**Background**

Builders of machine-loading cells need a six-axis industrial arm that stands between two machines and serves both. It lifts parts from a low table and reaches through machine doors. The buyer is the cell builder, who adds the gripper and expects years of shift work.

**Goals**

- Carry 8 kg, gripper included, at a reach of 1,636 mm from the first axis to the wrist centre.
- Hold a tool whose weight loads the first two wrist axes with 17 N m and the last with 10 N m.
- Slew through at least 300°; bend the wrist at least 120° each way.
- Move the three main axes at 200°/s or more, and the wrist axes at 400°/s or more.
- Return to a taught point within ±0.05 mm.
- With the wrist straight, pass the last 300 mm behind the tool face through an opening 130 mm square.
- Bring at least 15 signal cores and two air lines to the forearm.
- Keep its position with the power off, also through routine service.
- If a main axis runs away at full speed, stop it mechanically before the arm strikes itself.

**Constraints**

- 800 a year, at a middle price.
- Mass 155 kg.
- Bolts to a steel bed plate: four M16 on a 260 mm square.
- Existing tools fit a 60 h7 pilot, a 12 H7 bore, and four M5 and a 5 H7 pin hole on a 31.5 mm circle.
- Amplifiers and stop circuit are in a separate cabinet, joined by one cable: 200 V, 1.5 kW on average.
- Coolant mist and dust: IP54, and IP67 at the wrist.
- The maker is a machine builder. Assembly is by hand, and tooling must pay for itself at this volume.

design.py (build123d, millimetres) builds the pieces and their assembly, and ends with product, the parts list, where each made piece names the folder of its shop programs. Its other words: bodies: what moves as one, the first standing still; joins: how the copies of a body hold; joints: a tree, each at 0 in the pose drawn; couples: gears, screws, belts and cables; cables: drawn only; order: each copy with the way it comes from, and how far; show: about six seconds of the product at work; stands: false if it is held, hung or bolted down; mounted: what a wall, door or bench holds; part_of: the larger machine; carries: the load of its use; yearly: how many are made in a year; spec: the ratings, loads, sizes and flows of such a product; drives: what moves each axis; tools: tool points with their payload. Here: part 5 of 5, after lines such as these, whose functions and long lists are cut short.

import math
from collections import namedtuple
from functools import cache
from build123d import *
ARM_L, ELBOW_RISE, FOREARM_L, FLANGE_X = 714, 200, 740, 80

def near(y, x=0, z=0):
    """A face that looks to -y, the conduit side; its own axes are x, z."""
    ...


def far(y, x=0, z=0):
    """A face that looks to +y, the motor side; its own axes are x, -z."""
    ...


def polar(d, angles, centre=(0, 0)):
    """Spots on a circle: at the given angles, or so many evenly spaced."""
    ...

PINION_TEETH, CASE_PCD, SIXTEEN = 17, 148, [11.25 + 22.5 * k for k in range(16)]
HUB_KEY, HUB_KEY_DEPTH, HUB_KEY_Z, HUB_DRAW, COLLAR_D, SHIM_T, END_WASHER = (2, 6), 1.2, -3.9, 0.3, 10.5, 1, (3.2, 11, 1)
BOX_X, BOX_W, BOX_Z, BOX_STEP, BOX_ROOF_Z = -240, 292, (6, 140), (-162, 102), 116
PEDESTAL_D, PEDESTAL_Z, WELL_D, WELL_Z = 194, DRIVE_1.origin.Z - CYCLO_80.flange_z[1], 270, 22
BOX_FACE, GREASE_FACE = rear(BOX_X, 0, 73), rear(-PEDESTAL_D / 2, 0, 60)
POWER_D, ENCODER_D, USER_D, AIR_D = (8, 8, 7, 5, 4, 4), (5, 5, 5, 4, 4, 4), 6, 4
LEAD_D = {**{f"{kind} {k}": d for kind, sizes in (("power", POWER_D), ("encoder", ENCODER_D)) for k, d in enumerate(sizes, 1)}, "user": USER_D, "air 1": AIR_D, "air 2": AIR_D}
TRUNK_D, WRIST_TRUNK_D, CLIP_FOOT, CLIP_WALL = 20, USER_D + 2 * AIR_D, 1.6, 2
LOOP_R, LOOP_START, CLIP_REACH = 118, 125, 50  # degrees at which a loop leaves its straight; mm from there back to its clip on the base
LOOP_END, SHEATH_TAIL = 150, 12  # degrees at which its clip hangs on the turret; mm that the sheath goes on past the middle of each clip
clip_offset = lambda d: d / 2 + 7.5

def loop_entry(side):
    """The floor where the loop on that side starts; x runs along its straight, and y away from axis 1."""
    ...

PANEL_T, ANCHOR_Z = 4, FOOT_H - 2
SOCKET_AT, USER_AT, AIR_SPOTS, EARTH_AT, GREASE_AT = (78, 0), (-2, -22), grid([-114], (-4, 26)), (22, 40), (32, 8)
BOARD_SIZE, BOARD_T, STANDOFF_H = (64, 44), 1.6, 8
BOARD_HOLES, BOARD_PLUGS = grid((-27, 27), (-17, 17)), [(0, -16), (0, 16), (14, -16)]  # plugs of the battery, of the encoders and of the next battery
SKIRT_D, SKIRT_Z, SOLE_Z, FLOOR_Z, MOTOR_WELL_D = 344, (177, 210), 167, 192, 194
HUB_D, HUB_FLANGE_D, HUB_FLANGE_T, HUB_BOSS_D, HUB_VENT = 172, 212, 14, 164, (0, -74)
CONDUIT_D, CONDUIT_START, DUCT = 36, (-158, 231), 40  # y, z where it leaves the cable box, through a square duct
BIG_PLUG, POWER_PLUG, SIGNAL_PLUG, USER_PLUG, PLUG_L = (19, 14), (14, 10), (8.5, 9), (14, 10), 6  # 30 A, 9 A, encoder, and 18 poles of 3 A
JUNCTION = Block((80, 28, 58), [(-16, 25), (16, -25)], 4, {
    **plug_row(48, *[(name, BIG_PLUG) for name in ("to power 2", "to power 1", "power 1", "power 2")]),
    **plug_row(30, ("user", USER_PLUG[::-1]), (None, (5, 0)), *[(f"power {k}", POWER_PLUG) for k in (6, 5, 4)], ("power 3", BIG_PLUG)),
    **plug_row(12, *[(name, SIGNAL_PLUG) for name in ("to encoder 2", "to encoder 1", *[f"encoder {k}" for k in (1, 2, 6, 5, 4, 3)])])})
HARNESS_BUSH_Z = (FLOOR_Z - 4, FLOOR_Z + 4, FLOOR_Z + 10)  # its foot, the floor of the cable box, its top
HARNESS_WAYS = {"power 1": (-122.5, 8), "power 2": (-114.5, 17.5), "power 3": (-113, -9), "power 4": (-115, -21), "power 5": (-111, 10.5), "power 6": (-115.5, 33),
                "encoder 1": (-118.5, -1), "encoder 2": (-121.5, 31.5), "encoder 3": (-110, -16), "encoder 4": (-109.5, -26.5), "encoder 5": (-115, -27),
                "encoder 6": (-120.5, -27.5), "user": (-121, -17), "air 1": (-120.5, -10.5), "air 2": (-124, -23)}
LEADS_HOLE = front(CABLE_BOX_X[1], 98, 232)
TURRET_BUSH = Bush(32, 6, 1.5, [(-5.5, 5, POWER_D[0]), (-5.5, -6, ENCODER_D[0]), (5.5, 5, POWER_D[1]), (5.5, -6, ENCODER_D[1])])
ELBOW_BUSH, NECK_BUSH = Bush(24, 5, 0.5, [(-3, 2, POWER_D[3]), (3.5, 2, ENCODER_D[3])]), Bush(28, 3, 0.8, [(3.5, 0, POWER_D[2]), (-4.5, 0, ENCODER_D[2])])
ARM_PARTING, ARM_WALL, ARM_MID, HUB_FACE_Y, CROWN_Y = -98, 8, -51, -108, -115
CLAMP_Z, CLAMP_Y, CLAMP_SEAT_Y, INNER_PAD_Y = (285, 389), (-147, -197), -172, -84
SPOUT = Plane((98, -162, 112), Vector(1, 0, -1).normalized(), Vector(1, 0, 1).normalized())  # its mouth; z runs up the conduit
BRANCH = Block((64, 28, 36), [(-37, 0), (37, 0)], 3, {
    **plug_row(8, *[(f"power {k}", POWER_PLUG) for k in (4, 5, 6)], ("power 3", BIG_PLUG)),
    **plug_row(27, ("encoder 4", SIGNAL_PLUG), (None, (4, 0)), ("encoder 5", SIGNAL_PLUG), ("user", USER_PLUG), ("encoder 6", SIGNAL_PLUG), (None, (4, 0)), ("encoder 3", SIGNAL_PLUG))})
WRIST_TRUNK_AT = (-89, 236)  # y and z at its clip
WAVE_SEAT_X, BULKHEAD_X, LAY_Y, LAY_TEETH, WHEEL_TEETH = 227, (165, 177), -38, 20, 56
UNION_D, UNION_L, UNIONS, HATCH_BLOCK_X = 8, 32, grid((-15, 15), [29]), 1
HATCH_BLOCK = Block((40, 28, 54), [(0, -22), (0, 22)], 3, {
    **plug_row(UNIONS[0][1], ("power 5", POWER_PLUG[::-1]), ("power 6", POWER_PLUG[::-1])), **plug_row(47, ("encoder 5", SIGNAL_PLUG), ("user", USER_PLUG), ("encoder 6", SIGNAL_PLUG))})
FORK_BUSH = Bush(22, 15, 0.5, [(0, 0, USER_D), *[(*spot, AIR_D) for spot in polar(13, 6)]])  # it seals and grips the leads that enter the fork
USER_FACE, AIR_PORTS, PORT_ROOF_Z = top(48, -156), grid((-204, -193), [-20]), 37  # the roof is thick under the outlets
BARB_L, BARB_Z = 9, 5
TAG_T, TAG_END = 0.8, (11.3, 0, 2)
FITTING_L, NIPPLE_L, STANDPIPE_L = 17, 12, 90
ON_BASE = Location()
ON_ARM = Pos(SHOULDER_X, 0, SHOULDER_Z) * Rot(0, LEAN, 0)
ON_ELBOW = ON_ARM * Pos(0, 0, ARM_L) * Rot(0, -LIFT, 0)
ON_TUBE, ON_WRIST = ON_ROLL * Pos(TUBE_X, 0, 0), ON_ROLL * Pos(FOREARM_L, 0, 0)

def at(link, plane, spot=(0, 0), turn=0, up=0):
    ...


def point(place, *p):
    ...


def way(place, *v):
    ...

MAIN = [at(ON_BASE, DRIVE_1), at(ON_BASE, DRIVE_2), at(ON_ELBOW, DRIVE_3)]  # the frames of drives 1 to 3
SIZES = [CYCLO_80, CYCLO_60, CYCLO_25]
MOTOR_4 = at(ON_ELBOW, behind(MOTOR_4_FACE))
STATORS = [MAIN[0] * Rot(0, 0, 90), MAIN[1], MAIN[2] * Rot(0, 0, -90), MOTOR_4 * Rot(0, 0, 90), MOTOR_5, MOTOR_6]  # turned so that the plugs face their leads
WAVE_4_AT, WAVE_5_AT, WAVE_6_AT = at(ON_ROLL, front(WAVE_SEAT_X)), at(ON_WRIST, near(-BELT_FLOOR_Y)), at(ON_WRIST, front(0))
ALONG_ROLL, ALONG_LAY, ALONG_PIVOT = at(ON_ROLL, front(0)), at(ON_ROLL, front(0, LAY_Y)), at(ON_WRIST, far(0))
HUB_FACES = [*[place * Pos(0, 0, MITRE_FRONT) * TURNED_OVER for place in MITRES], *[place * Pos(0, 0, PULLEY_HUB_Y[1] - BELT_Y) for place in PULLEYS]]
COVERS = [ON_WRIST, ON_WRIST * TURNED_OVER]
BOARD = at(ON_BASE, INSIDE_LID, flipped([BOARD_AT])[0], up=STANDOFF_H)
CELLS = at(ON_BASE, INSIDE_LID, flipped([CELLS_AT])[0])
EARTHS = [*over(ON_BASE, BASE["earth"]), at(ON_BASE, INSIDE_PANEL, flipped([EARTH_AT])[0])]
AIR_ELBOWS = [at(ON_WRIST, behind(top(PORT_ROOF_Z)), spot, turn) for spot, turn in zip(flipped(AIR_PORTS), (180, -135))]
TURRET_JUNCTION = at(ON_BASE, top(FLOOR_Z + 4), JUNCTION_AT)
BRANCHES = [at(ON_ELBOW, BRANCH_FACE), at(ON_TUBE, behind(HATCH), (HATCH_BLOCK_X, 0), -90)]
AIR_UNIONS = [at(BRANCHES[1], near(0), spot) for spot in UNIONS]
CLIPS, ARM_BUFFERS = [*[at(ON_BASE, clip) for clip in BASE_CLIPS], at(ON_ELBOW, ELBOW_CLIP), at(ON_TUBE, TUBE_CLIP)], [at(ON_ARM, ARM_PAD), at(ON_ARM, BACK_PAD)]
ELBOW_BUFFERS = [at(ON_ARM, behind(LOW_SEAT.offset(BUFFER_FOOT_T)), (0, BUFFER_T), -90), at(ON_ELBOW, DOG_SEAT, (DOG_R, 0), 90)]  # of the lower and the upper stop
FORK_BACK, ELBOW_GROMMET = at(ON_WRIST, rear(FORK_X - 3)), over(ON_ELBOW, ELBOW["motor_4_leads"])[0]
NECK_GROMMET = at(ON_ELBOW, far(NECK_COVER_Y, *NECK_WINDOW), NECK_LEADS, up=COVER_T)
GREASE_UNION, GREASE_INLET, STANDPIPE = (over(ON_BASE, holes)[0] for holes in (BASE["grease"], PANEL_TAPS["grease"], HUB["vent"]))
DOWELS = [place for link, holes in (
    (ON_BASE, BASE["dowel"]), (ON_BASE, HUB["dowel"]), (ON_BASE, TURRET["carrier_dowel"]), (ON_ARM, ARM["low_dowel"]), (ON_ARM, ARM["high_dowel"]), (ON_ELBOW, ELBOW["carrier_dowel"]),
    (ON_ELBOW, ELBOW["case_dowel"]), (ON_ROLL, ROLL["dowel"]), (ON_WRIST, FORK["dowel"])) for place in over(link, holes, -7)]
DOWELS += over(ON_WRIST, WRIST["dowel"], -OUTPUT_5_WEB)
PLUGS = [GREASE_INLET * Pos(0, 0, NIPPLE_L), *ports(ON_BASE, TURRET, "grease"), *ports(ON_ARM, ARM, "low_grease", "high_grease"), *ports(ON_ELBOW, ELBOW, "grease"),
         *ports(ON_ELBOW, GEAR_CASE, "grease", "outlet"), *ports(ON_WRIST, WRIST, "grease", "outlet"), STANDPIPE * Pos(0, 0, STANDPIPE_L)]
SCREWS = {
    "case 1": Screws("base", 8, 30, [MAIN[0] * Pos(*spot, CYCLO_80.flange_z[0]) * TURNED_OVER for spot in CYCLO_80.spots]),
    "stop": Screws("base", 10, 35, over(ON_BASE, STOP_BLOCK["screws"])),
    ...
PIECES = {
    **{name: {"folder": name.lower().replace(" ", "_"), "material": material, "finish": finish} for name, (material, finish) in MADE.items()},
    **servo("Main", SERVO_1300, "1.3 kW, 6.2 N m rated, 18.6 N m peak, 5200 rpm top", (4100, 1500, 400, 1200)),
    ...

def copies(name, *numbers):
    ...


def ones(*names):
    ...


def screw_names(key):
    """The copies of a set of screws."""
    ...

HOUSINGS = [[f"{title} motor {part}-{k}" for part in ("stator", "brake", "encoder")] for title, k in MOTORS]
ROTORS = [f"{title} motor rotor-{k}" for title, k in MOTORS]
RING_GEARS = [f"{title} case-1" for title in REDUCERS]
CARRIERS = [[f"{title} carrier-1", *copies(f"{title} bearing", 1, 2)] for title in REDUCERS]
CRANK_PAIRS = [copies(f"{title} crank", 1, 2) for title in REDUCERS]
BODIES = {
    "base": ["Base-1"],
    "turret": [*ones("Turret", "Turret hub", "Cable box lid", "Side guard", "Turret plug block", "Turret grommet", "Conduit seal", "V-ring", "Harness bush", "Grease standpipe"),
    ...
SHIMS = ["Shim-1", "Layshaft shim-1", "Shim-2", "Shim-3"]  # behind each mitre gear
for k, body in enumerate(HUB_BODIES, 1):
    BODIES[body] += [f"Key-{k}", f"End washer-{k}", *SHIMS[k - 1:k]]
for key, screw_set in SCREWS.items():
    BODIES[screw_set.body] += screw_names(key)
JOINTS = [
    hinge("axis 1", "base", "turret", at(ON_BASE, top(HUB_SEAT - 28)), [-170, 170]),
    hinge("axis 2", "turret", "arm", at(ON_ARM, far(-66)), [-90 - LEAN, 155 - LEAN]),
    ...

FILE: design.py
def couple(follower, driver, ratio, between, unit=False):
    return {"follows": follower, "drive": driver, "ratio": ratio, "between": between, **({"unit": True} if unit else {})}


COUPLES = [
    *[c for k, (size, (a, b), sense) in enumerate(zip(SIZES, CRANK_PAIRS, (1, -1, -1)), 1) for c in (
        couple(f"crank {k}a", f"axis {k}", sense * size.pins, [a, RING_GEARS[k - 1]], True),
        couple(f"rotor {k}", f"crank {k}a", -size.teeth / PINION_TEETH, [f"Input pinion-{k}", a]),
        couple(f"crank {k}b", f"rotor {k}", -PINION_TEETH / size.teeth, [b, f"Input pinion-{k}"]))],
    couple("input 4", "axis 4", -30, ones("Roll reducer input", "Roll reducer output"), True),
    couple("layshaft", "input 4", -WHEEL_TEETH / LAY_TEETH, ones("Layshaft", "Roll gear")),
    couple("rotor 4", "layshaft", -1, copies("Mitre gear", 1, 2)),
    couple("input 5", "axis 5", -80, ones("Bend reducer input", "Bend reducer output"), True),
    {"follows": "rotor 5", "drive": "input 5", "between": ones("Pulley 32", "Pulley 30"), "belt": "Bend belt-1"},
    couple("input 6", "axis 6", -50, ones("Flange reducer input", "Flange reducer output"), True),
    couple("bevel shaft", "input 6", -1, copies("Mitre gear", 3, 4)),
    {"follows": "rotor 6", "drive": "bevel shaft", "between": ["Pulley 36-1", "Pulley 30-2"], "belt": "Flange belt-1"}]

# rated and peak N m at the joint, no more than motor and reducer give; degrees a second. The controller holds the current to the peak.
# Reducers 1 and 4 are chosen by their bearings: the peaks of axes 2 and 3 tilt them with 2050 and 360 N m.
#   axis   ratio  efficiency  motor rpm  greatest holding load, N m
#   1      120    0.8         5200       0
#   2      120    0.8         4600       510
#   3      101    0.85        4390       160
#   4      84     0.7         6580       17
#   5      75     0.7         6880       17
#   6      41.7   0.65        6940       10
PAYLOAD = 8
RATINGS = [(412, 1029, 260), (595, 1500, 230), (205, 612, 260), (27, 50, 470), (21, 44, 550), (13, 38, 1000)]
DRIVES = [{"joint": f"axis {k}", "by": [housing[0], rotor], "rated": rated, "peak": peak, "speed": speed, "brake": True, **({"with": "axis 5"} if k == 6 else {})}
          for k, (housing, rotor, (rated, peak, speed)) in enumerate(zip(HOUSINGS, ROTORS, RATINGS), 1)]

PRESSED = [
    *zip(copies("Dowel", *range(1, 11)), ones("Base", "Turret hub", "Turret", "Lower arm", "Lower arm", "Elbow housing", "Elbow housing", "Roll flange", "Fork", "Wrist body")),
    *zip(copies("Air union", 1, 2), ["Hatch plug block-1"] * 2),
    *zip(copies("Pinion seal", 1, 2, 3), ones("Turret hub", "Turret", "Elbow housing")), *zip(copies("Small seal", 1, 2), ones("Elbow housing", "Wrist body")),
    *zip(copies("Layshaft bearing inner", 1, 2), ["Layshaft-1"] * 2), *zip(copies("Bevel bearing inner", 1, 2), ["Bevel shaft-1"] * 2),
    *zip(copies("Shaft seal", 1, 2), ones("Roll motor stator", "Wrist pivot")), *zip(copies("Core plug", 1, 2, 3), ["Base-1"] * 3),
    ones("V-ring", "Turret"), ones("Harness bush", "Turret"), ones("Fork grommet", "Fork"),
    ones("Pivot bearing outer", "Wrist body"), ones("Pivot bearing inner", "Wrist pivot"), ones("Roll seal", "Elbow housing"), ones("Cable sleeve", "Roll flange"),
    ones("Neck grommet", "Neck cover"), ones("Turret grommet", "Turret"), ones("Elbow grommet", "Elbow housing")]


def put(names, place=None, travel=0):
    """A step of assembly: the copies come in along a place's z axis, from behind it if the travel is negative."""
    names = [names] if isinstance(names, str) else names
    return {"put": names, **({"from": way(place, 0, 0, math.copysign(1, travel)), "travel": abs(travel)} if place else {})}


def tighten(key, travel=0):
    return put(screw_names(key), SCREWS[key].places[0], travel or SCREWS[key].length + 10)


def bench(name, steps, place, travel):
    """A group that is built aside, and then put in."""
    return [{"group": name, "steps": steps}, put("@" + name, place, travel)]


def dowel(k):
    return put(f"Dowel-{k}", DOWELS[k - 1], 15)


def bearing(name, k, place, travel):
    return put([f"{name} bearing {ring}-{k}" for ring in ("inner", "outer")], place, travel)


def wave_unit(title):
    return [f"{title} reducer {part}-1" for part in ("housing", "output", "input")]


def hub(k, name):
    """Key, shim, gear or pulley, washer and end screw of a small shaft."""
    face = HUB_FACES[k - 1]
    key = {"put": [f"Key-{k}"], "path": [way(face, HUB_KEY_DEPTH + 0.1, 0, 0), way(face, 0, 0, 12)]}
    return [*[put(shim, face, 16) for shim in SHIMS[k - 1:k]], key, put(name, face, 16), put(f"End washer-{k}", face, 6), tighten(f"hub {k}")]


def reducer(k, o_ring):
    return [put([RING_GEARS[k - 1], *CARRIERS[k - 1], *CRANK_PAIRS[k - 1]]), put(o_ring, MAIN[k - 1], 40), put(f"Carrier O-ring-{k}", MAIN[k - 1], -10)]


def main_motor(k):
    frame = MAIN[k - 1]
    unit = [put([*HOUSINGS[k - 1], ROTORS[k - 1]]), put(f"Motor O-ring-{k}", frame, 40), put(f"Input pinion-{k}", frame, 30), tighten(f"pinion {k}")]
    return [tighten(f"carrier {k}"), put(f"Pinion seal-{k}", frame, -40), *bench(f"motor {k}", unit, frame, -(480 if k == 1 else 160)), tighten(f"motor {k}")]


def wrist_motor(k, pulley):
    face = STATORS[k - 1]
    unit = [put([*HOUSINGS[k - 1], ROTORS[k - 1]]), put(f"Motor plate-{k - 4}", face, 15), tighten(f"motor {k}"), *hub(5 if k == 5 else 7, pulley)]
    return [*bench(f"motor {k}", unit, face, 85), tighten(f"plate {k}")]


UPWARD, OUTWARD, BACKWARD = ON_BASE, at(ON_BASE, near(0)), at(ON_BASE, BOX_FACE)
PIVOT_STEPS = [put("Wrist pivot-1"), put("Shaft seal-2", ALONG_PIVOT, 15),
               *bench("bevel shaft", [put("Bevel shaft-1"), bearing("Bevel", 1, ALONG_PIVOT, -20), *hub(3, "Mitre gear-3")], ALONG_PIVOT, -35), bearing("Bevel", 2, ALONG_PIVOT, 20)]
WRIST_STEPS = [
    put("Wrist body-1"), dowel(10), *bench("reducer 6", [put([*wave_unit("Flange"), "Flange reducer retainer-1"]), tighten("retainer"), *hub(4, "Mitre gear-4")], WAVE_6_AT, 30),
    tighten("case 6", 65), put("Tool flange-1", WAVE_6_AT, 15), tighten("flange")]
# each belt is hooked into its flanged pulley and slid over the plain one, then tensioned in the slots
FOREARM_STEPS = [
    put("Fork-1"), dowel(9), *[{"put": [name], "path": [way(ON_WRIST, 0, 0, -16), way(ON_WRIST, 0, -45, 0)]} for name in copies("Air elbow", 1, 2)],
    put("User outlet-1", at(ON_WRIST, USER_FACE), 25),
    *bench("wrist", WRIST_STEPS, ALONG_ROLL, 90), put(wave_unit("Bend"), WAVE_5_AT, 30), tighten("case 5"), tighten("output 5", 70),
    bearing("Pivot", 1, ALONG_PIVOT, 30), put("Small seal-2", ALONG_PIVOT, 25), *bench("pivot", PIVOT_STEPS, ALONG_PIVOT, 45), tighten("pivot"), *hub(6, "Pulley 30-1"), *hub(8, "Pulley 30-2"),
    *wrist_motor(5, "Pulley 32-1"), *wrist_motor(6, "Pulley 36-1"), {"put": ones("Bend belt", "Flange belt"), "in_place": "wound"},
    put("Fork grommet-1", FORK_BACK, 25), put("Forearm tube-1", ALONG_ROLL, -70), tighten("fork", 200)]
LAYSHAFT_STEPS = [put("Layshaft-1"), bearing("Layshaft", 2, ALONG_LAY, -105), put("Layshaft spacer-1", ALONG_LAY, -100), put("Layshaft guard-1", ALONG_LAY, -100),
                  bearing("Layshaft", 1, ALONG_LAY, -30), *hub(2, "Mitre gear-2")]
ELBOW_STEPS = [
    put("Elbow housing-1"), dowel(6), dowel(7), put("Elbow buffer-2", ELBOW_BUFFERS[1], 35), tighten("high buffer", 40),
    put("Small seal-1", ALONG_ROLL, -80), put("Elbow grommet-1", ALONG_ROLL, -15),
    *bench("reducer 4", [put(wave_unit("Roll")), put("Roll gear-1", ALONG_ROLL, -10), tighten("roll gear")], ALONG_ROLL, 90), tighten("case 4", 50), put("Roll seal-1", ALONG_ROLL, 20),
    *bench("roll flange", [put("Roll flange-1"), put("Cable sleeve-1", ALONG_ROLL, 125), tighten("sleeve", 30), dowel(8)], ALONG_ROLL, 110), tighten("output 4", 45),
    *bench("layshaft", LAYSHAFT_STEPS, ALONG_LAY, -100),
    *bench("gear case", [put("Gear case-1"), put("Wave washer-1", ALONG_LAY, 25)], ALONG_LAY, -40), tighten("gear case", 45),
    *bench("motor 4", [put([*HOUSINGS[3], ROTORS[3]]), put("Shaft seal-1", MOTOR_4, 20), *hub(1, "Mitre gear-1")], MOTOR_4, -30), tighten("motor 4")]
TURRET_STEPS = [put("Turret-1"), *bench("hub", [put("Turret hub-1"), tighten("cross hole"), put("Grease standpipe-1", UPWARD, 20), dowel(2)], UPWARD, -130), tighten("hub"), dowel(3),
                tighten("turret blanks"), put("V-ring-1", UPWARD, -25), tighten("near lifting"), tighten("far lifting"), put(copies("Turret clip", 1, 2), UPWARD, -35), tighten("turret clips")]
PANEL_STEPS = [
    put("Connector plate-1"), put("Main socket-1", BACKWARD, 25), tighten("main socket"), put("User socket-1", BACKWARD, 20), tighten("user socket"), put(copies("Air inlet", 1, 2), BACKWARD, 20),
    put("Grease inlet-1", BACKWARD, 20), put(copies("Air inlet nut", 1, 2, 3), BACKWARD, -15), tighten("panel earth"), put("Earth terminal-2", BACKWARD, -10), put("Earth nut-1", BACKWARD, -10)]
BATTERY_STEPS = [put("Battery lid-1"), put(copies("Standoff", 1, 2, 3, 4), BACKWARD, -10), put("Battery board-1", BACKWARD, -15), tighten("board"), put("Battery-1", BACKWARD, -15),
                 tighten("battery")]
HATCH_STEPS = [put("Hatch plug block-1"), put(copies("Air union", 1, 2), AIR_UNIONS[0], 40), put("Hatch cover-1", BRANCHES[1], -15), tighten("hatch block")]
# Both loops are laid in the open drum and clipped, and the shelf goes in under their upper runs. With 645 from clip to clip they reach the turret as it
# hangs over the drum: the leads go up through its slot, the sheaths are clipped under its hub, and it comes down. The forearm comes with its own
# leads and air tubes, which end at the hatch; the wrist trunk is threaded afterwards, largest plugs first, and clipped through the hatch. The rest of
# the harness goes in before the covers. Each cable is drawn only, without its ties, and each sheath without its plastic end ferrules
ORDER = [
    *bench("base", [put("Base-1"), put(copies("Core plug", 1, 2, 3), UPWARD, -15), tighten("base blanks")], None, 0),
    *[put([f"Anchor screw-{k}", f"Anchor washer-{k}"], UPWARD, 180) for k in (1, 2, 3, 4)], put("Grease union-1", GREASE_UNION, 180),
    put("Earth terminal-1", EARTHS[0], 180), tighten("base earth", 180), {"put": copies("Base clip", 1, 2), "path": [[0, 0, 6], [-160, 0, 0]]}, tighten("base clips", 160),
    dowel(1), *bench("reducer 1", reducer(1, "Base O-ring-1"), UPWARD, 110), tighten("case 1", 90), put("Harness shelf-1", UPWARD, 90), tighten("shelf", 160),
    put("Stop block-1", UPWARD, 35), tighten("stop"), put("Turret buffer-1", UPWARD, 30), tighten("turret buffer"),
    *bench("turret", TURRET_STEPS, UPWARD, 60), *main_motor(1),
    *bench("reducer 2", reducer(2, "Main O-ring-1"), MAIN[1], 40), *main_motor(2),
    *bench("arm", [put("Lower arm-1"), dowel(4), dowel(5), put("Arm buffer-1", ARM_BUFFERS[0], 15), tighten("arm buffer"),
                   put("Arm buffer-2", ARM_BUFFERS[1], 15), tighten("back buffer"),
                   put("Elbow buffer-1", ELBOW_BUFFERS[0], -35), tighten("low buffer")], OUTWARD, 150), tighten("case 2"),
    *bench("reducer 3", reducer(3, "Elbow O-ring-1"), MAIN[2], -40), tighten("case 3"), *bench("elbow", ELBOW_STEPS, MAIN[2], -60), *main_motor(3),
    *bench("forearm", FOREARM_STEPS, ALONG_ROLL, 30), tighten("tube", 80),
    put("Harness bush-1", UPWARD, 90), put("Turret plug block-1", UPWARD, 80), tighten("turret block", 80), put("Turret grommet-1", at(ON_BASE, LEADS_HOLE), 15),
    *bench("connector plate", PANEL_STEPS, BACKWARD, 40), tighten("panel"), *bench("battery", BATTERY_STEPS, BACKWARD, 30), tighten("battery lid"),
    put("Cable box lid-1", BACKWARD, 60), tighten("lid"),
    put("Conduit seal-1", OUTWARD, 45), put("Side guard-1", OUTWARD, 20), tighten("guard"),
    put(copies("Conduit clamp", 1, 2), OUTWARD, 20), tighten("clamps"),
    put("Elbow clip-1", OUTWARD, 70), tighten("elbow clip", 70), put("Plug block-1", OUTWARD, 20), tighten("elbow block", 45),
    *bench("elbow cover", [put("Elbow cover-1"), put("Spout seal-1", OUTWARD, -55), put("Conduit saddle-1", OUTWARD, -15), tighten("saddle")], OUTWARD, 45),
    tighten("elbow cover", 55), put("Neck cover-1", OUTWARD, -15), tighten("neck cover"), put("Neck grommet-1", OUTWARD, -15),
    {"put": ["Trunk clamp-1"], "path": [way(CLIPS[3], 0, 0, 5), way(CLIPS[3], 0, -6, 0), way(CLIPS[3], 0, 0, 100)]}, tighten("trunk clamp", 100),
    *bench("hatch", HATCH_STEPS, BRANCHES[1], -60), tighten("hatch"),
    *[step for k, cover in enumerate(COVERS, 1) for step in (
        *bench(f"fork cover {k}", [put(f"Fork cover-{k}"), put(f"Cover O-ring-{k}", at(cover, far(0)), 10)], at(cover, near(0)), 20), tighten(f"cover {k + 4}"), tighten(f"blanks {k + 4}"))],
    put("User cover-1", at(ON_WRIST, USER_FACE), 15), tighten("user cover"), tighten("air outlets"),
    *[put(f"Grease plug-{k}", place, 20) for k, place in enumerate(PLUGS, 1)]]


def eased(line, radius):
    """Along a line with rounded corners: the number of the nearest corner, the point and the direction."""
    line = [Vector(p) for p in line]
    ways = [(b - a).normalized() for a, b in zip(line, line[1:])]
    stations = [(0, line[0], ways[0])]
    for k, (corner, a, b) in enumerate(zip(line[1:], ways, ways[1:]), 1):
        half = math.acos(min(a.dot(b), 1)) / 2
        if half > 0.3:
            stations += [(k, corner - a * radius * math.tan(half), a), (k, corner + (b - a).normalized() * radius * (1 / math.cos(half) - 1), (a + b).normalized())]
        elif half > 0.01:
            stations += [(k, corner - a * radius * math.tan(half), a)]
        stations += [(k, corner + b * radius * math.tan(half), b)]
    return stations + [(len(line) - 1, line[-1], ways[-1])]


def run(radius, *legs):
    """A cable's way. Each leg is a body, its place, and corners in that place's coordinates."""
    line = [(body, point(place, *p)) for body, place, *spots in legs for p in spots]
    return [[line[k][0], list(p), list(v)] for k, p, v in eased([p for _, p in line], radius)]


in_base = lambda *spots: ("base", ON_BASE, *spots)
in_turret = lambda *spots: ("turret", ON_BASE, *spots)
in_elbow = lambda *spots: ("elbow", ON_ELBOW, *spots)
in_tube = lambda *spots: ("forearm", ON_TUBE, *spots)
in_fork = lambda *spots: ("forearm", ON_WRIST, *spots)


def station(body, place, spot, direction):
    return [body, point(place, *spot), way(place, *Vector(direction).normalized())]


def backward(stations):
    return [[body, p, list(-Vector(t))] for body, p, t in stations[::-1]]


def strand(stations, up, beside, above):
    """The way of one lead of a bundle, which lies so far beside and above the bundle's own; up: what is above at its start."""
    lead_way, last, up = [], Vector(stations[0][2]), Vector(up)
    for body, p, t in stations:
        t = Vector(t)
        up, last = up - (last + t) * (up.dot(t) / (1 + last.dot(t))), t
        lead_way.append([body, list(Vector(p) + t.cross(up) * beside + up * above), list(t)])
    return lead_way


def link(radius, start, end, legs):
    """The stations between two others, round the corners of some legs; it bends right at both ends."""
    (p, a), (q, b) = (map(Vector, s[1:]) for s in (start, end))
    corners_between = [Vector(point(place, *spot)) for _, place, *spots in legs for spot in spots]
    tangent = lambda u, v: 0.001 + radius * math.tan(math.radians(u.get_angle(v)) / 2)
    first, last = p, q
    for _ in range(40):
        first = p + a * tangent(a, [*corners_between, last][0] - first)
        last = q - b * tangent(b, last - [first, *corners_between][-1])
    return [s for s in run(radius, (start[0], ON_BASE, p, first), *legs, (end[0], ON_BASE, last, q)) if min((Vector(s[1]) - p).length, (Vector(s[1]) - q).length) > 0.5]


def cable(d, through, finish="black rubber"):
    return {"d": d, "finish": finish, "through": through}


def lead(d, through, *parts, finish="black rubber"):
    """Its parts are stretches that are given (lists of stations) and, between them, legs of corners that it rounds at 3.3 diameters."""
    legs = []
    for part in parts:
        if isinstance(part, tuple):
            legs.append(part)
        else:
            through, legs = through + link(3.3 * d, through[-1], part[0], legs) + part, []
    return cable(d, through, finish)


def drum_loop(side, outward=0, above=0):
    """From the base's clip along the drum's floor, up in a rolling fold, and back under the turret through its clip."""
    (start, low, high), step = LOOP_Z, math.radians(LOOP_R)
    unrolled = [(LOOP_START * step, start), *[(a * step, low) for a in (95, 65, LOOP_FOLD)], *[(a * step, high) for a in (LOOP_FOLD, 65, 95, 125)], (LOOP_END * step + SHEATH_TAIL, high)]
    loop, r = [], LOOP_R + outward
    for k, p, t in eased(unrolled, (high - low) / 2 - 0.5):
        p += Vector(t.Y, -t.X) * above
        turned_to = Rot(0, 0, side * p.X / step)
        loop.append(station("base" if k < 4 else "turret", turned_to, (r, 0, p.Y), (0, side * t.X * r / LOOP_R, t.Y)))
    return loop


def from_base(side, outward, above, parting=None):
    """A lead of that side's trunk, from the main socket to the end of its sheath; parting: the corner at which it joins, if it comes from elsewhere."""
    spare = run(SPARE_R[side], in_base(drum_loop(side)[0][1], *SPARE[side][:parting]))
    return backward(strand(spare, (0, 0, 1), side * outward, above))[:-1] + drum_loop(side, outward, above)


def sheath(side):
    return cable(TRUNK_D, [station("base", at(ON_BASE, loop_entry(side)), (-side * (CLIP_REACH + SHEATH_TAIL), 0, LOOP_Z[0] - WELL_Z), (side, 0, 0)), *drum_loop(side)], "bright steel")


def into_turret(name):
    """From the end of its sheath a lead runs on to under its way, and rises through the bush."""
    (x, y), (foot, _, head) = HARNESS_WAYS[name], HARNESS_BUSH_Z
    level = LOOP_Z[2] - {**TURRET_LEADS, **ARM_LEADS}[name][1]
    return in_turret((x, y, level)), [station("turret", ON_BASE, (x, y, z), (0, 0, 1)) for z in (foot, head)], in_turret(*TO_BLOCK.get(name, []))


def out_of(block, name, side=1):
    """The end of a lead just inside its plug, on a block's far face (1) or its near one (-1)."""
    body, place, b = BLOCKS[block]
    _, x, z = b.plugs[name]
    return [station(body, place, (x, side * (b.size[1] / 2 + PLUG_L - 1), z), (0, side, 0))]


def into(block, name, side=1):
    return backward(out_of(block, name, side))


def through_bush(body, place, bush, k):
    return [station(body, place, (*bush.ways[k][:2], z), (0, 0, 1)) for z in (-bush.wall - 3, 2)]


def up_the_arm(name):
    """In the conduit the leads lie as their plugs do in the elbow's block, only closer."""
    across, level = OVER_BLOCK.get(name) or BRANCH.plugs[name][1:]
    return strand(run(150, in_turret((-76, *CONDUIT_START)), *CONDUIT, IN_SPOUT(32)), (0, -1, 0), 0.43 * across, 0.43 * (level - 20))


def through_roll(name):
    """A lead of the wrist trunk, from the elbow's box through the cable sleeve to the clamp in the forearm."""
    clamp = ("forearm", CLIPS[3], *[(x, clip_offset(WRIST_TRUNK_D), WRIST_TRUNK_D / 2 + CLIP_WALL) for x in (12, -20)])
    elbow = in_elbow((172, 0, ELBOW_RISE), (124, 0, ELBOW_RISE), (124, LAY_Y, WRIST_TRUNK_AT[1]), (124, *WRIST_TRUNK_AT), (216, *WRIST_TRUNK_AT), (212, -135, 229))
    trunk = run(36.5, clamp, in_tube((-10, 0, 0)), elbow)
    return backward(strand(trunk[:-1], way(CLIPS[3], 0, 0, -1), *WRIST_LEADS[name]))


def spare_fold(across, level):
    """Between the clamp and the hatch's block: it lets the cover be drawn off with the block on it."""
    return "forearm", BRANCHES[1], (across, 72, 86), (across, 72, level)

def round_the_block(side, lane):
    """From the hatch block's back, along the tube's side to the fork."""
    return in_tube((7 + lane, side * 26, -38 + lane), (7 + lane, side * (42 - lane), lane), (120, side * (38 - lane), lane))


def air_tube(k):
    """In one length from its inlet to its union: beside the turret's block, and over the elbow's."""
    name, (y, v) = f"air {k + 1}", AIR_SPOTS[k]
    z, (across, level) = BOX_FACE.origin.Z - v, OVER_BLOCK[name]
    beside = [station("turret", ON_BASE, (-178, -90, 236 - 6 * k), (0, -1, 0))], in_turret((-178, -108, 236 - 6 * k), (-150, -156, 235 - 7 * k))
    over_block = [station("elbow", BRANCHES[0], (across, along, level), (0, 1, 0)) for along in (-16, 20)]
    return lead(AIR_D, OFF_PLATE(y, z, USER_BACK), in_base(*TO_TRUNK[name]), from_base(-1, *ARM_LEADS[name], USER_PARTING), *into_turret(name), *beside, up_the_arm(name),
                over_block, through_roll(name), spare_fold(*UNIONS[k]), IN_UNION(k, UNION_L / 2, 2), finish=PALE_BLUE)


# where each lead lies in its bundle: beside and above its middle
TURRET_LEADS = {"power 1": (2.9, 3.9), "power 2": (-3.1, -3.6), "power 5": (-7.2, 0.8), "power 6": (2.9, -6.5), "encoder 1": (-3.7, 5.3), "encoder 2": (6, -3)}
ARM_LEADS = {"power 3": (-5.5, 1.3), "power 4": (0.6, -2), "encoder 3": (-4.4, -4.8), "encoder 4": (0.7, -7.2), "encoder 5": (4.4, -5.6), "encoder 6": (6.2, -1.5),
             "user": (1.3, 3.5), "air 1": (-3.2, 6.4), "air 2": (6.3, 3.5)}
WRIST_LEADS = {"user": (0, 0), **dict(zip(("air 1", "encoder 5", "encoder 6", "air 2", "power 6", "power 5"), polar(USER_D + AIR_D, 6)))}
OVER_BLOCK = {"air 1": (-6.5, 40), "air 2": (6.5, 40)}  # the air passes over the elbow's block
BLOCKS = {"turret": ("turret", TURRET_JUNCTION, JUNCTION), "elbow": ("elbow", BRANCHES[0], BRANCH), "hatch": ("forearm", BRANCHES[1], HATCH_BLOCK)}
LOOP_Z = (WELL_Z + CLIP_WALL + TRUNK_D / 2, WELL_Z + TRUNK_D / 2, SOLE_Z - HUB_FLANGE_T)  # in the base's clip, on the floor, in the turret's clip
LOOP_FOLD, SOCKET_BACK, USER_BACK = 10, BOX_X - PANEL_T + 16, BOX_X - PANEL_T + 12
# each trunk folds once in the connector box, so that the plate can be drawn 80 mm
SPARE_R, USER_PARTING = {1: 30, -1: 34}, 4
SPARE = {1: [(-172, 23.6, LOOP_Z[0]), (-165, -1, 106), (-165, SOCKET_AT[0], 94), (SOCKET_BACK, SOCKET_AT[0], 94)],
         -1: [(-198, -5.4, LOOP_Z[0]), (-198, -106, LOOP_Z[0]), *[(-198, y, 103) for y in (-106, -68, -28)], (-193, 26, 54), (-193, SOCKET_AT[0], 54), (SOCKET_BACK, SOCKET_AT[0], 54)]}
CONDUIT_Y = -167
CONDUIT = [in_turret((126, *CONDUIT_START)),
           ("arm", ON_ARM, (-20, -160, 35), (ARM_MID, CONDUIT_Y, 190), (ARM_MID, CONDUIT_Y, CLAMP_Z[0]), (ARM_MID, CONDUIT_Y, CLAMP_Z[1]), (ARM_MID, CONDUIT_Y, 520),
            (ARM_MID + 12, CONDUIT_Y, 610), (-12, -164, 690), (22, -161, 748))]
IN_SPOUT = lambda depth: ("elbow", at(ON_ELBOW, SPOUT), (0, 0, -40), (0, 0, depth))
PALE_BLUE, EARTH = "light blue plastic", "green plastic"
OFF_PLATE = lambda y, z, x=SOCKET_BACK: [station("base", ON_BASE, (x, y, z), (1, 0, 0))]
ENDING = lambda body, place, spot, direction: [station(body, place, spot, direction)]
ON_TAG = lambda k: ENDING("base", EARTHS[k], TAG_END, (-1, 0, 0))
ON_BOARD = lambda k: ENDING("base", BOARD, (*BOARD_PLUGS[k], BOARD_T), (0, 0, -1))
IN_UNION = lambda k, *ys: [station("forearm", BRANCHES[1], (UNIONS[k][0], y, UNIONS[k][1]), (0, -1, 0)) for y in ys]
ON_BARB = lambda k: ENDING("forearm", AIR_ELBOWS[k], (BARB_L, 0, BARB_Z), (-1, 0, 0))
OUT_OF_TURRET = lambda k: through_bush("turret", at(ON_BASE, LEADS_HOLE), TURRET_BUSH, k)
OUT_OF_ELBOW = lambda k: through_bush("elbow", ELBOW_GROMMET, ELBOW_BUSH, k)
OUT_OF_NECK = lambda k: through_bush("elbow", NECK_GROMMET, NECK_BUSH, k)
INTO_FORK = lambda k: backward(through_bush("forearm", FORK_BACK, FORK_BUSH, k))
# the corners that leads round between the connector plate and their trunk, the turret's bush and its block, and that block and the conduit
TO_TRUNK = {"user": [(-201, -44, 88)], "air 1": [(-209, -105, 74), (-219, -85, 71)], "air 2": [(-186, -120, 56), (-188, -97, 67)]}
TO_BLOCK = {"power 6": [(-134, -13, 229)], "encoder 1": [(-147, -21, 216)], "encoder 2": [(-140, -10, 213)], "air 1": [(-175, -49, 229)], "air 2": [(-176, -57, 222)]}
TO_CONDUIT = {"encoder 3": [(-102, -158, 211)], "encoder 4": [(-111, -138, 210), (-108, -160, 238)], "encoder 5": [(-120, -144, 216), (-112, -160, 233)], "encoder 6": [(-134, -154, 219)]}

# Supply. The controller (three-phase 200 V, 1.5 kVA) stands in its own cabinet with the amplifiers, the brake outputs and the two-channel
# stop circuit, whose stop buttons cut the drives and drop the brakes. Its one cable ends at the main socket.
#   motor power  200 V, one amplifier an axis: axes 1 and 2 11 A (28 A peak) on 1.5 mm2, axis 3 6 A (17 A) on 1 mm2, axes 4 to 6 2 A (6 A) on 0.5 mm2;
#                six contacts of 40 A and twelve of 20 A in the main socket; plugs of 30 A for axes 1 to 3, of 9 A for axes 4 to 6
#   brakes       24 V, 2.6 A in all, one output an axis, two cores in each motor's power lead; twelve of the socket's 36 contacts of 4 A
#   encoders     5 V, 0.9 A, one serial pair an axis, on fourteen more; 3.6 V, 1 mA from the battery over the battery board keeps their counts
#   earth        2.5 mm2 from the main socket to a screw of its own on the base and on the connector plate; a core in each power lead to its motor and link
#   user         17 cores and earth, 24 V 2.5 A, with a plug at each block, and two air tubes, from the connector plate to the fork's top
# All leads run from the connector plate to the turret's plug block; from there they go to motors 1 and 2, and through the conduit to the elbow's
# block; from there to motors 3 and 4, and through axis 4 to the hatch's block, where the forearm's own leads plug in. The air tubes pass beside
# the first two blocks, unbroken, and end in the hatch's unions. In the drum all leads and tubes lie loose and greased in the two spring sheaths.
# Each sheath is clipped to the base and to the turret, and between these clips its fold rolls 85 degrees either way, at R60. Its upper run spans
# 105 degrees at most between fold, shelf and clip, and slides on the greased shelf with 1 N. Beyond the turret's clips the leads stand still, and the
# bush grips each. The conduit slides in its clamps. The wrist trunk is of loose leads too, and twists over the 325 mm from its clip to its clamp.
CABLES = [
    sheath(1), sheath(-1),
    cable(CONDUIT_D, run(150, in_turret((-66, *CONDUIT_START)), *CONDUIT, IN_SPOUT(32)), "black plastic"),
    # battery, its lead to the encoders with slack to take the lid off, earth, and the grease of axis 1
    lead(3, ENDING("base", CELLS, (-12, 0, 17), (0, 0, 1)), ("base", BOARD, (-4, -20, 19)), ON_BOARD(0)),
    lead(4, OFF_PLATE(66, 42), in_base((-217, 25, 44), (-219, -10, 27), (-219, -102, 27), (-219, -102, 106)), ON_BOARD(1)),
    lead(3, OFF_PLATE(90, 80), in_base((-208, 122, 80), (-182, 122, 30), (-182, 84, 50), (-130, 70, 70)), ON_TAG(0), finish=EARTH),
    lead(3, OFF_PLATE(90, 40), in_base((-218, 66, 27)), ON_TAG(1), finish=EARTH),
    lead(6, ENDING("base", GREASE_INLET, (0, 0, -11), (0, 0, -1)), in_base((-212, -8, 62), (-170, -56, 58), (-130, -56, 60)), ENDING("base", GREASE_UNION, (0, 0, FITTING_L - 2), (0, 0, -1)),
         finish="white plastic"),
    # from the connector plate to the turret's block
    *[lead(LEAD_D[name], from_base(side, *spot), *into_turret(name), into("turret", name))
      for side, leads in ((1, TURRET_LEADS), (-1, ARM_LEADS)) for name, spot in leads.items() if name.startswith(("power", "encoder"))],
    lead(USER_D, OFF_PLATE(USER_AT[0], 95, USER_BACK), in_base(*TO_TRUNK["user"]), from_base(-1, *ARM_LEADS["user"], USER_PARTING), *into_turret("user"), into("turret", "user")),
    # motors 1 and 2
    lead(POWER_D[0], out_of("turret", "to power 1"), in_turret((-143, 40, 244)), OUT_OF_TURRET(0), ENDING("turret", ON_BASE, (0, 72, 272), (0, 0, 1))),
    lead(ENCODER_D[0], out_of("turret", "to encoder 1"), in_turret((-176, 30, 208)), OUT_OF_TURRET(1), in_turret((-14, 98, 226), (0, 96, 341)), ENDING("turret", ON_BASE, (0, 52, 341), (0, -1, 0))),
    lead(POWER_D[1], out_of("turret", "to power 2"), in_turret((-162, 40, 244)), OUT_OF_TURRET(2), in_turret((10, 122, 262), (83, 117, 370)), ENDING("turret", ON_BASE, (83, 117, 432), (0, 0, 1))),
    lead(ENCODER_D[1], out_of("turret", "to encoder 2"), in_turret((-185, 34, 208)), OUT_OF_TURRET(3), in_turret((10, 136, 246), (70, 150, 340), (80, 171, 450)),
         ENDING("turret", ON_BASE, (103, 171, 450), (1, 0, 0))),
    # up the arm, and motors 3 and 4
    *[lead(LEAD_D[name], out_of("turret", name, -1), in_turret(*TO_CONDUIT.get(name, [])), up_the_arm(name), into("elbow", name, -1)) for name in BRANCH.plugs],
    lead(POWER_D[2], out_of("elbow", "power 3"), in_elbow((216, -94, 196), (140, -94, 178), (140, -12, 178), (140, -12, 112), (108, -4, 56)), OUT_OF_NECK(0),
         in_elbow((103, 88, 54), (58, 88, 73)), ENDING("elbow", ON_ELBOW, (16, 88, 73), (-1, 0, 0))),
    lead(ENCODER_D[2], out_of("elbow", "encoder 3"), in_elbow((220, -106, 176), (130, -102, 168), (130, -20, 178), (129, -20, 116), (99, -12, 62)), OUT_OF_NECK(1),
         in_elbow((80, 92, 48), (58, 132.5, 48)), ENDING("elbow", ON_ELBOW, (13, 132.5, 48), (-1, 0, 0))),
    lead(POWER_D[3], out_of("elbow", "power 4"), in_elbow((174, -108, 246)), OUT_OF_ELBOW(0), ENDING("elbow", ON_ELBOW, (68, -126, 235.5), (0, -1, -0.2))),
    lead(ENCODER_D[3], out_of("elbow", "encoder 4"), in_elbow((186, -102, 250)), OUT_OF_ELBOW(1), in_elbow((58, -97, 241)), ENDING("elbow", ON_ELBOW, (63, -160, 235), (0.3, -1, -0.3))),
    # through axis 4, and on from the hatch's block to motors 5 and 6 and the user's outlet
    *[lead(LEAD_D[name], out_of("elbow", name), through_roll(name), spare_fold(*HATCH_BLOCK.plugs[name][1:]), into("hatch", name)) for name in HATCH_BLOCK.plugs],
    lead(POWER_D[4], out_of("hatch", "power 5", -1), round_the_block(1, 0), INTO_FORK(1), ENDING("forearm", ON_WRIST, (-223, 6, 0), (1, 0, 0))),
    lead(ENCODER_D[4], out_of("hatch", "encoder 5", -1), round_the_block(1, 12), INTO_FORK(6), ENDING("forearm", ON_WRIST, (-223, 25, 0), (1, 0, 0))),
    lead(POWER_D[5], out_of("hatch", "power 6", -1), round_the_block(-1, 0), INTO_FORK(2), in_fork((-228, -4, -33), (-154.5, -6, -33)), ENDING("forearm", ON_WRIST, (-154.5, -6, -3), (0, 0, 1))),
    lead(ENCODER_D[5], out_of("hatch", "encoder 6", -1), round_the_block(-1, 12), INTO_FORK(3), in_fork((-228, -14, -33), (-154.5, -25, -33)),
         ENDING("forearm", ON_WRIST, (-154.5, -25, -2), (0, 0, 1))),
    lead(USER_D, out_of("hatch", "user", -1), in_tube((6, 12, -24), (6, 26, 28), (110, 26, 24), (150, 0, 0)), INTO_FORK(0), in_fork((-228, 2, 32)),
         ENDING("forearm", ON_WRIST, (-163, 0, 32), (1, 0, 0))),
    # air: from the inlets to the unions, and from these to the outlets
    air_tube(0), air_tube(1),
    lead(AIR_D, IN_UNION(0, -2, -UNION_L / 2), round_the_block(1, 6), INTO_FORK(5), in_fork((-234, -6, 32)), ON_BARB(1), finish=PALE_BLUE),
    lead(AIR_D, IN_UNION(1, -2, -UNION_L / 2), round_the_block(-1, 6), INTO_FORK(4), in_fork((-236, -20, 26)), ON_BARB(0), finish=PALE_BLUE)]

product = {
    "name": "Six-axis long-reach handling robot, 8 kg, 1,636 mm",
    "yearly": 800,
    "pieces": PIECES,
    "bodies": BODIES,
    "joins": [*[[*pair, "press"] for pair in PRESSED], *[[ring, "Wrist pivot-1", "glue"] for ring in copies("Bevel bearing outer", 1, 2)],
              [*ones("Conduit seal", "Turret"), "clamp"], [*ones("Spout seal", "Elbow cover"), "clamp"]],  # the side guard and the saddle squeeze the seals
    "joints": JOINTS,
    "couples": COUPLES,
    "drives": DRIVES,
    "carries": [{"on": ["Tool flange-1"], "newtons": 9.81 * PAYLOAD}],
    "tools": [{"on": "Tool flange-1", "at": point(ON_WRIST, FLANGE_X, 0, 0), "payload_kg": PAYLOAD}],
    "cables": CABLES,
    "order": ORDER,
    "show": [
        {"move": {"axis 1": -75, "axis 2": 40, "axis 3": 0, "axis 5": -51.5}, "seconds": 1.2},
        {"move": {"axis 2": 52, "axis 3": -2, "axis 5": -37.5, "axis 6": 90}, "seconds": 0.7},
        {"move": {"axis 2": 10, "axis 3": 5, "axis 5": -86.5}, "seconds": 0.9},
        {"move": {"axis 1": 100, "axis 2": 20, "axis 3": 10, "axis 4": 90, "axis 5": 45, "axis 6": -180}, "seconds": 1.7},
        {"move": {"axis 2": 45, "axis 3": 45, "axis 5": 80}, "seconds": 0.7},
        {"move": {f"axis {k}": 0 for k in range(1, 7)}, "seconds": 1.3}],
    # The body is sealed to IP54, the wrist to IP67, and one number stands for both. The other covers, the plates and the forearm's joints are
    # bedded on liquid gasket, which is not drawn; the wrist motors give their heat to the fork
    "spec": {"grams": 155000, "ip": 54, "volts": 200, "watts": 1500, "mates": [["Tool flange-1", "PCD 31.5"], ["Base-1", "holes 260"]],
             "loads": [{"joint": f"axis {k}", "newton_metres": rated} for k, (rated, _, _) in enumerate(RATINGS, 1)]},
    "stands": False,
    "part_of": "robot cell, to whose steel bed plate it is bolted",
    "mounted": ["Base-1"]}
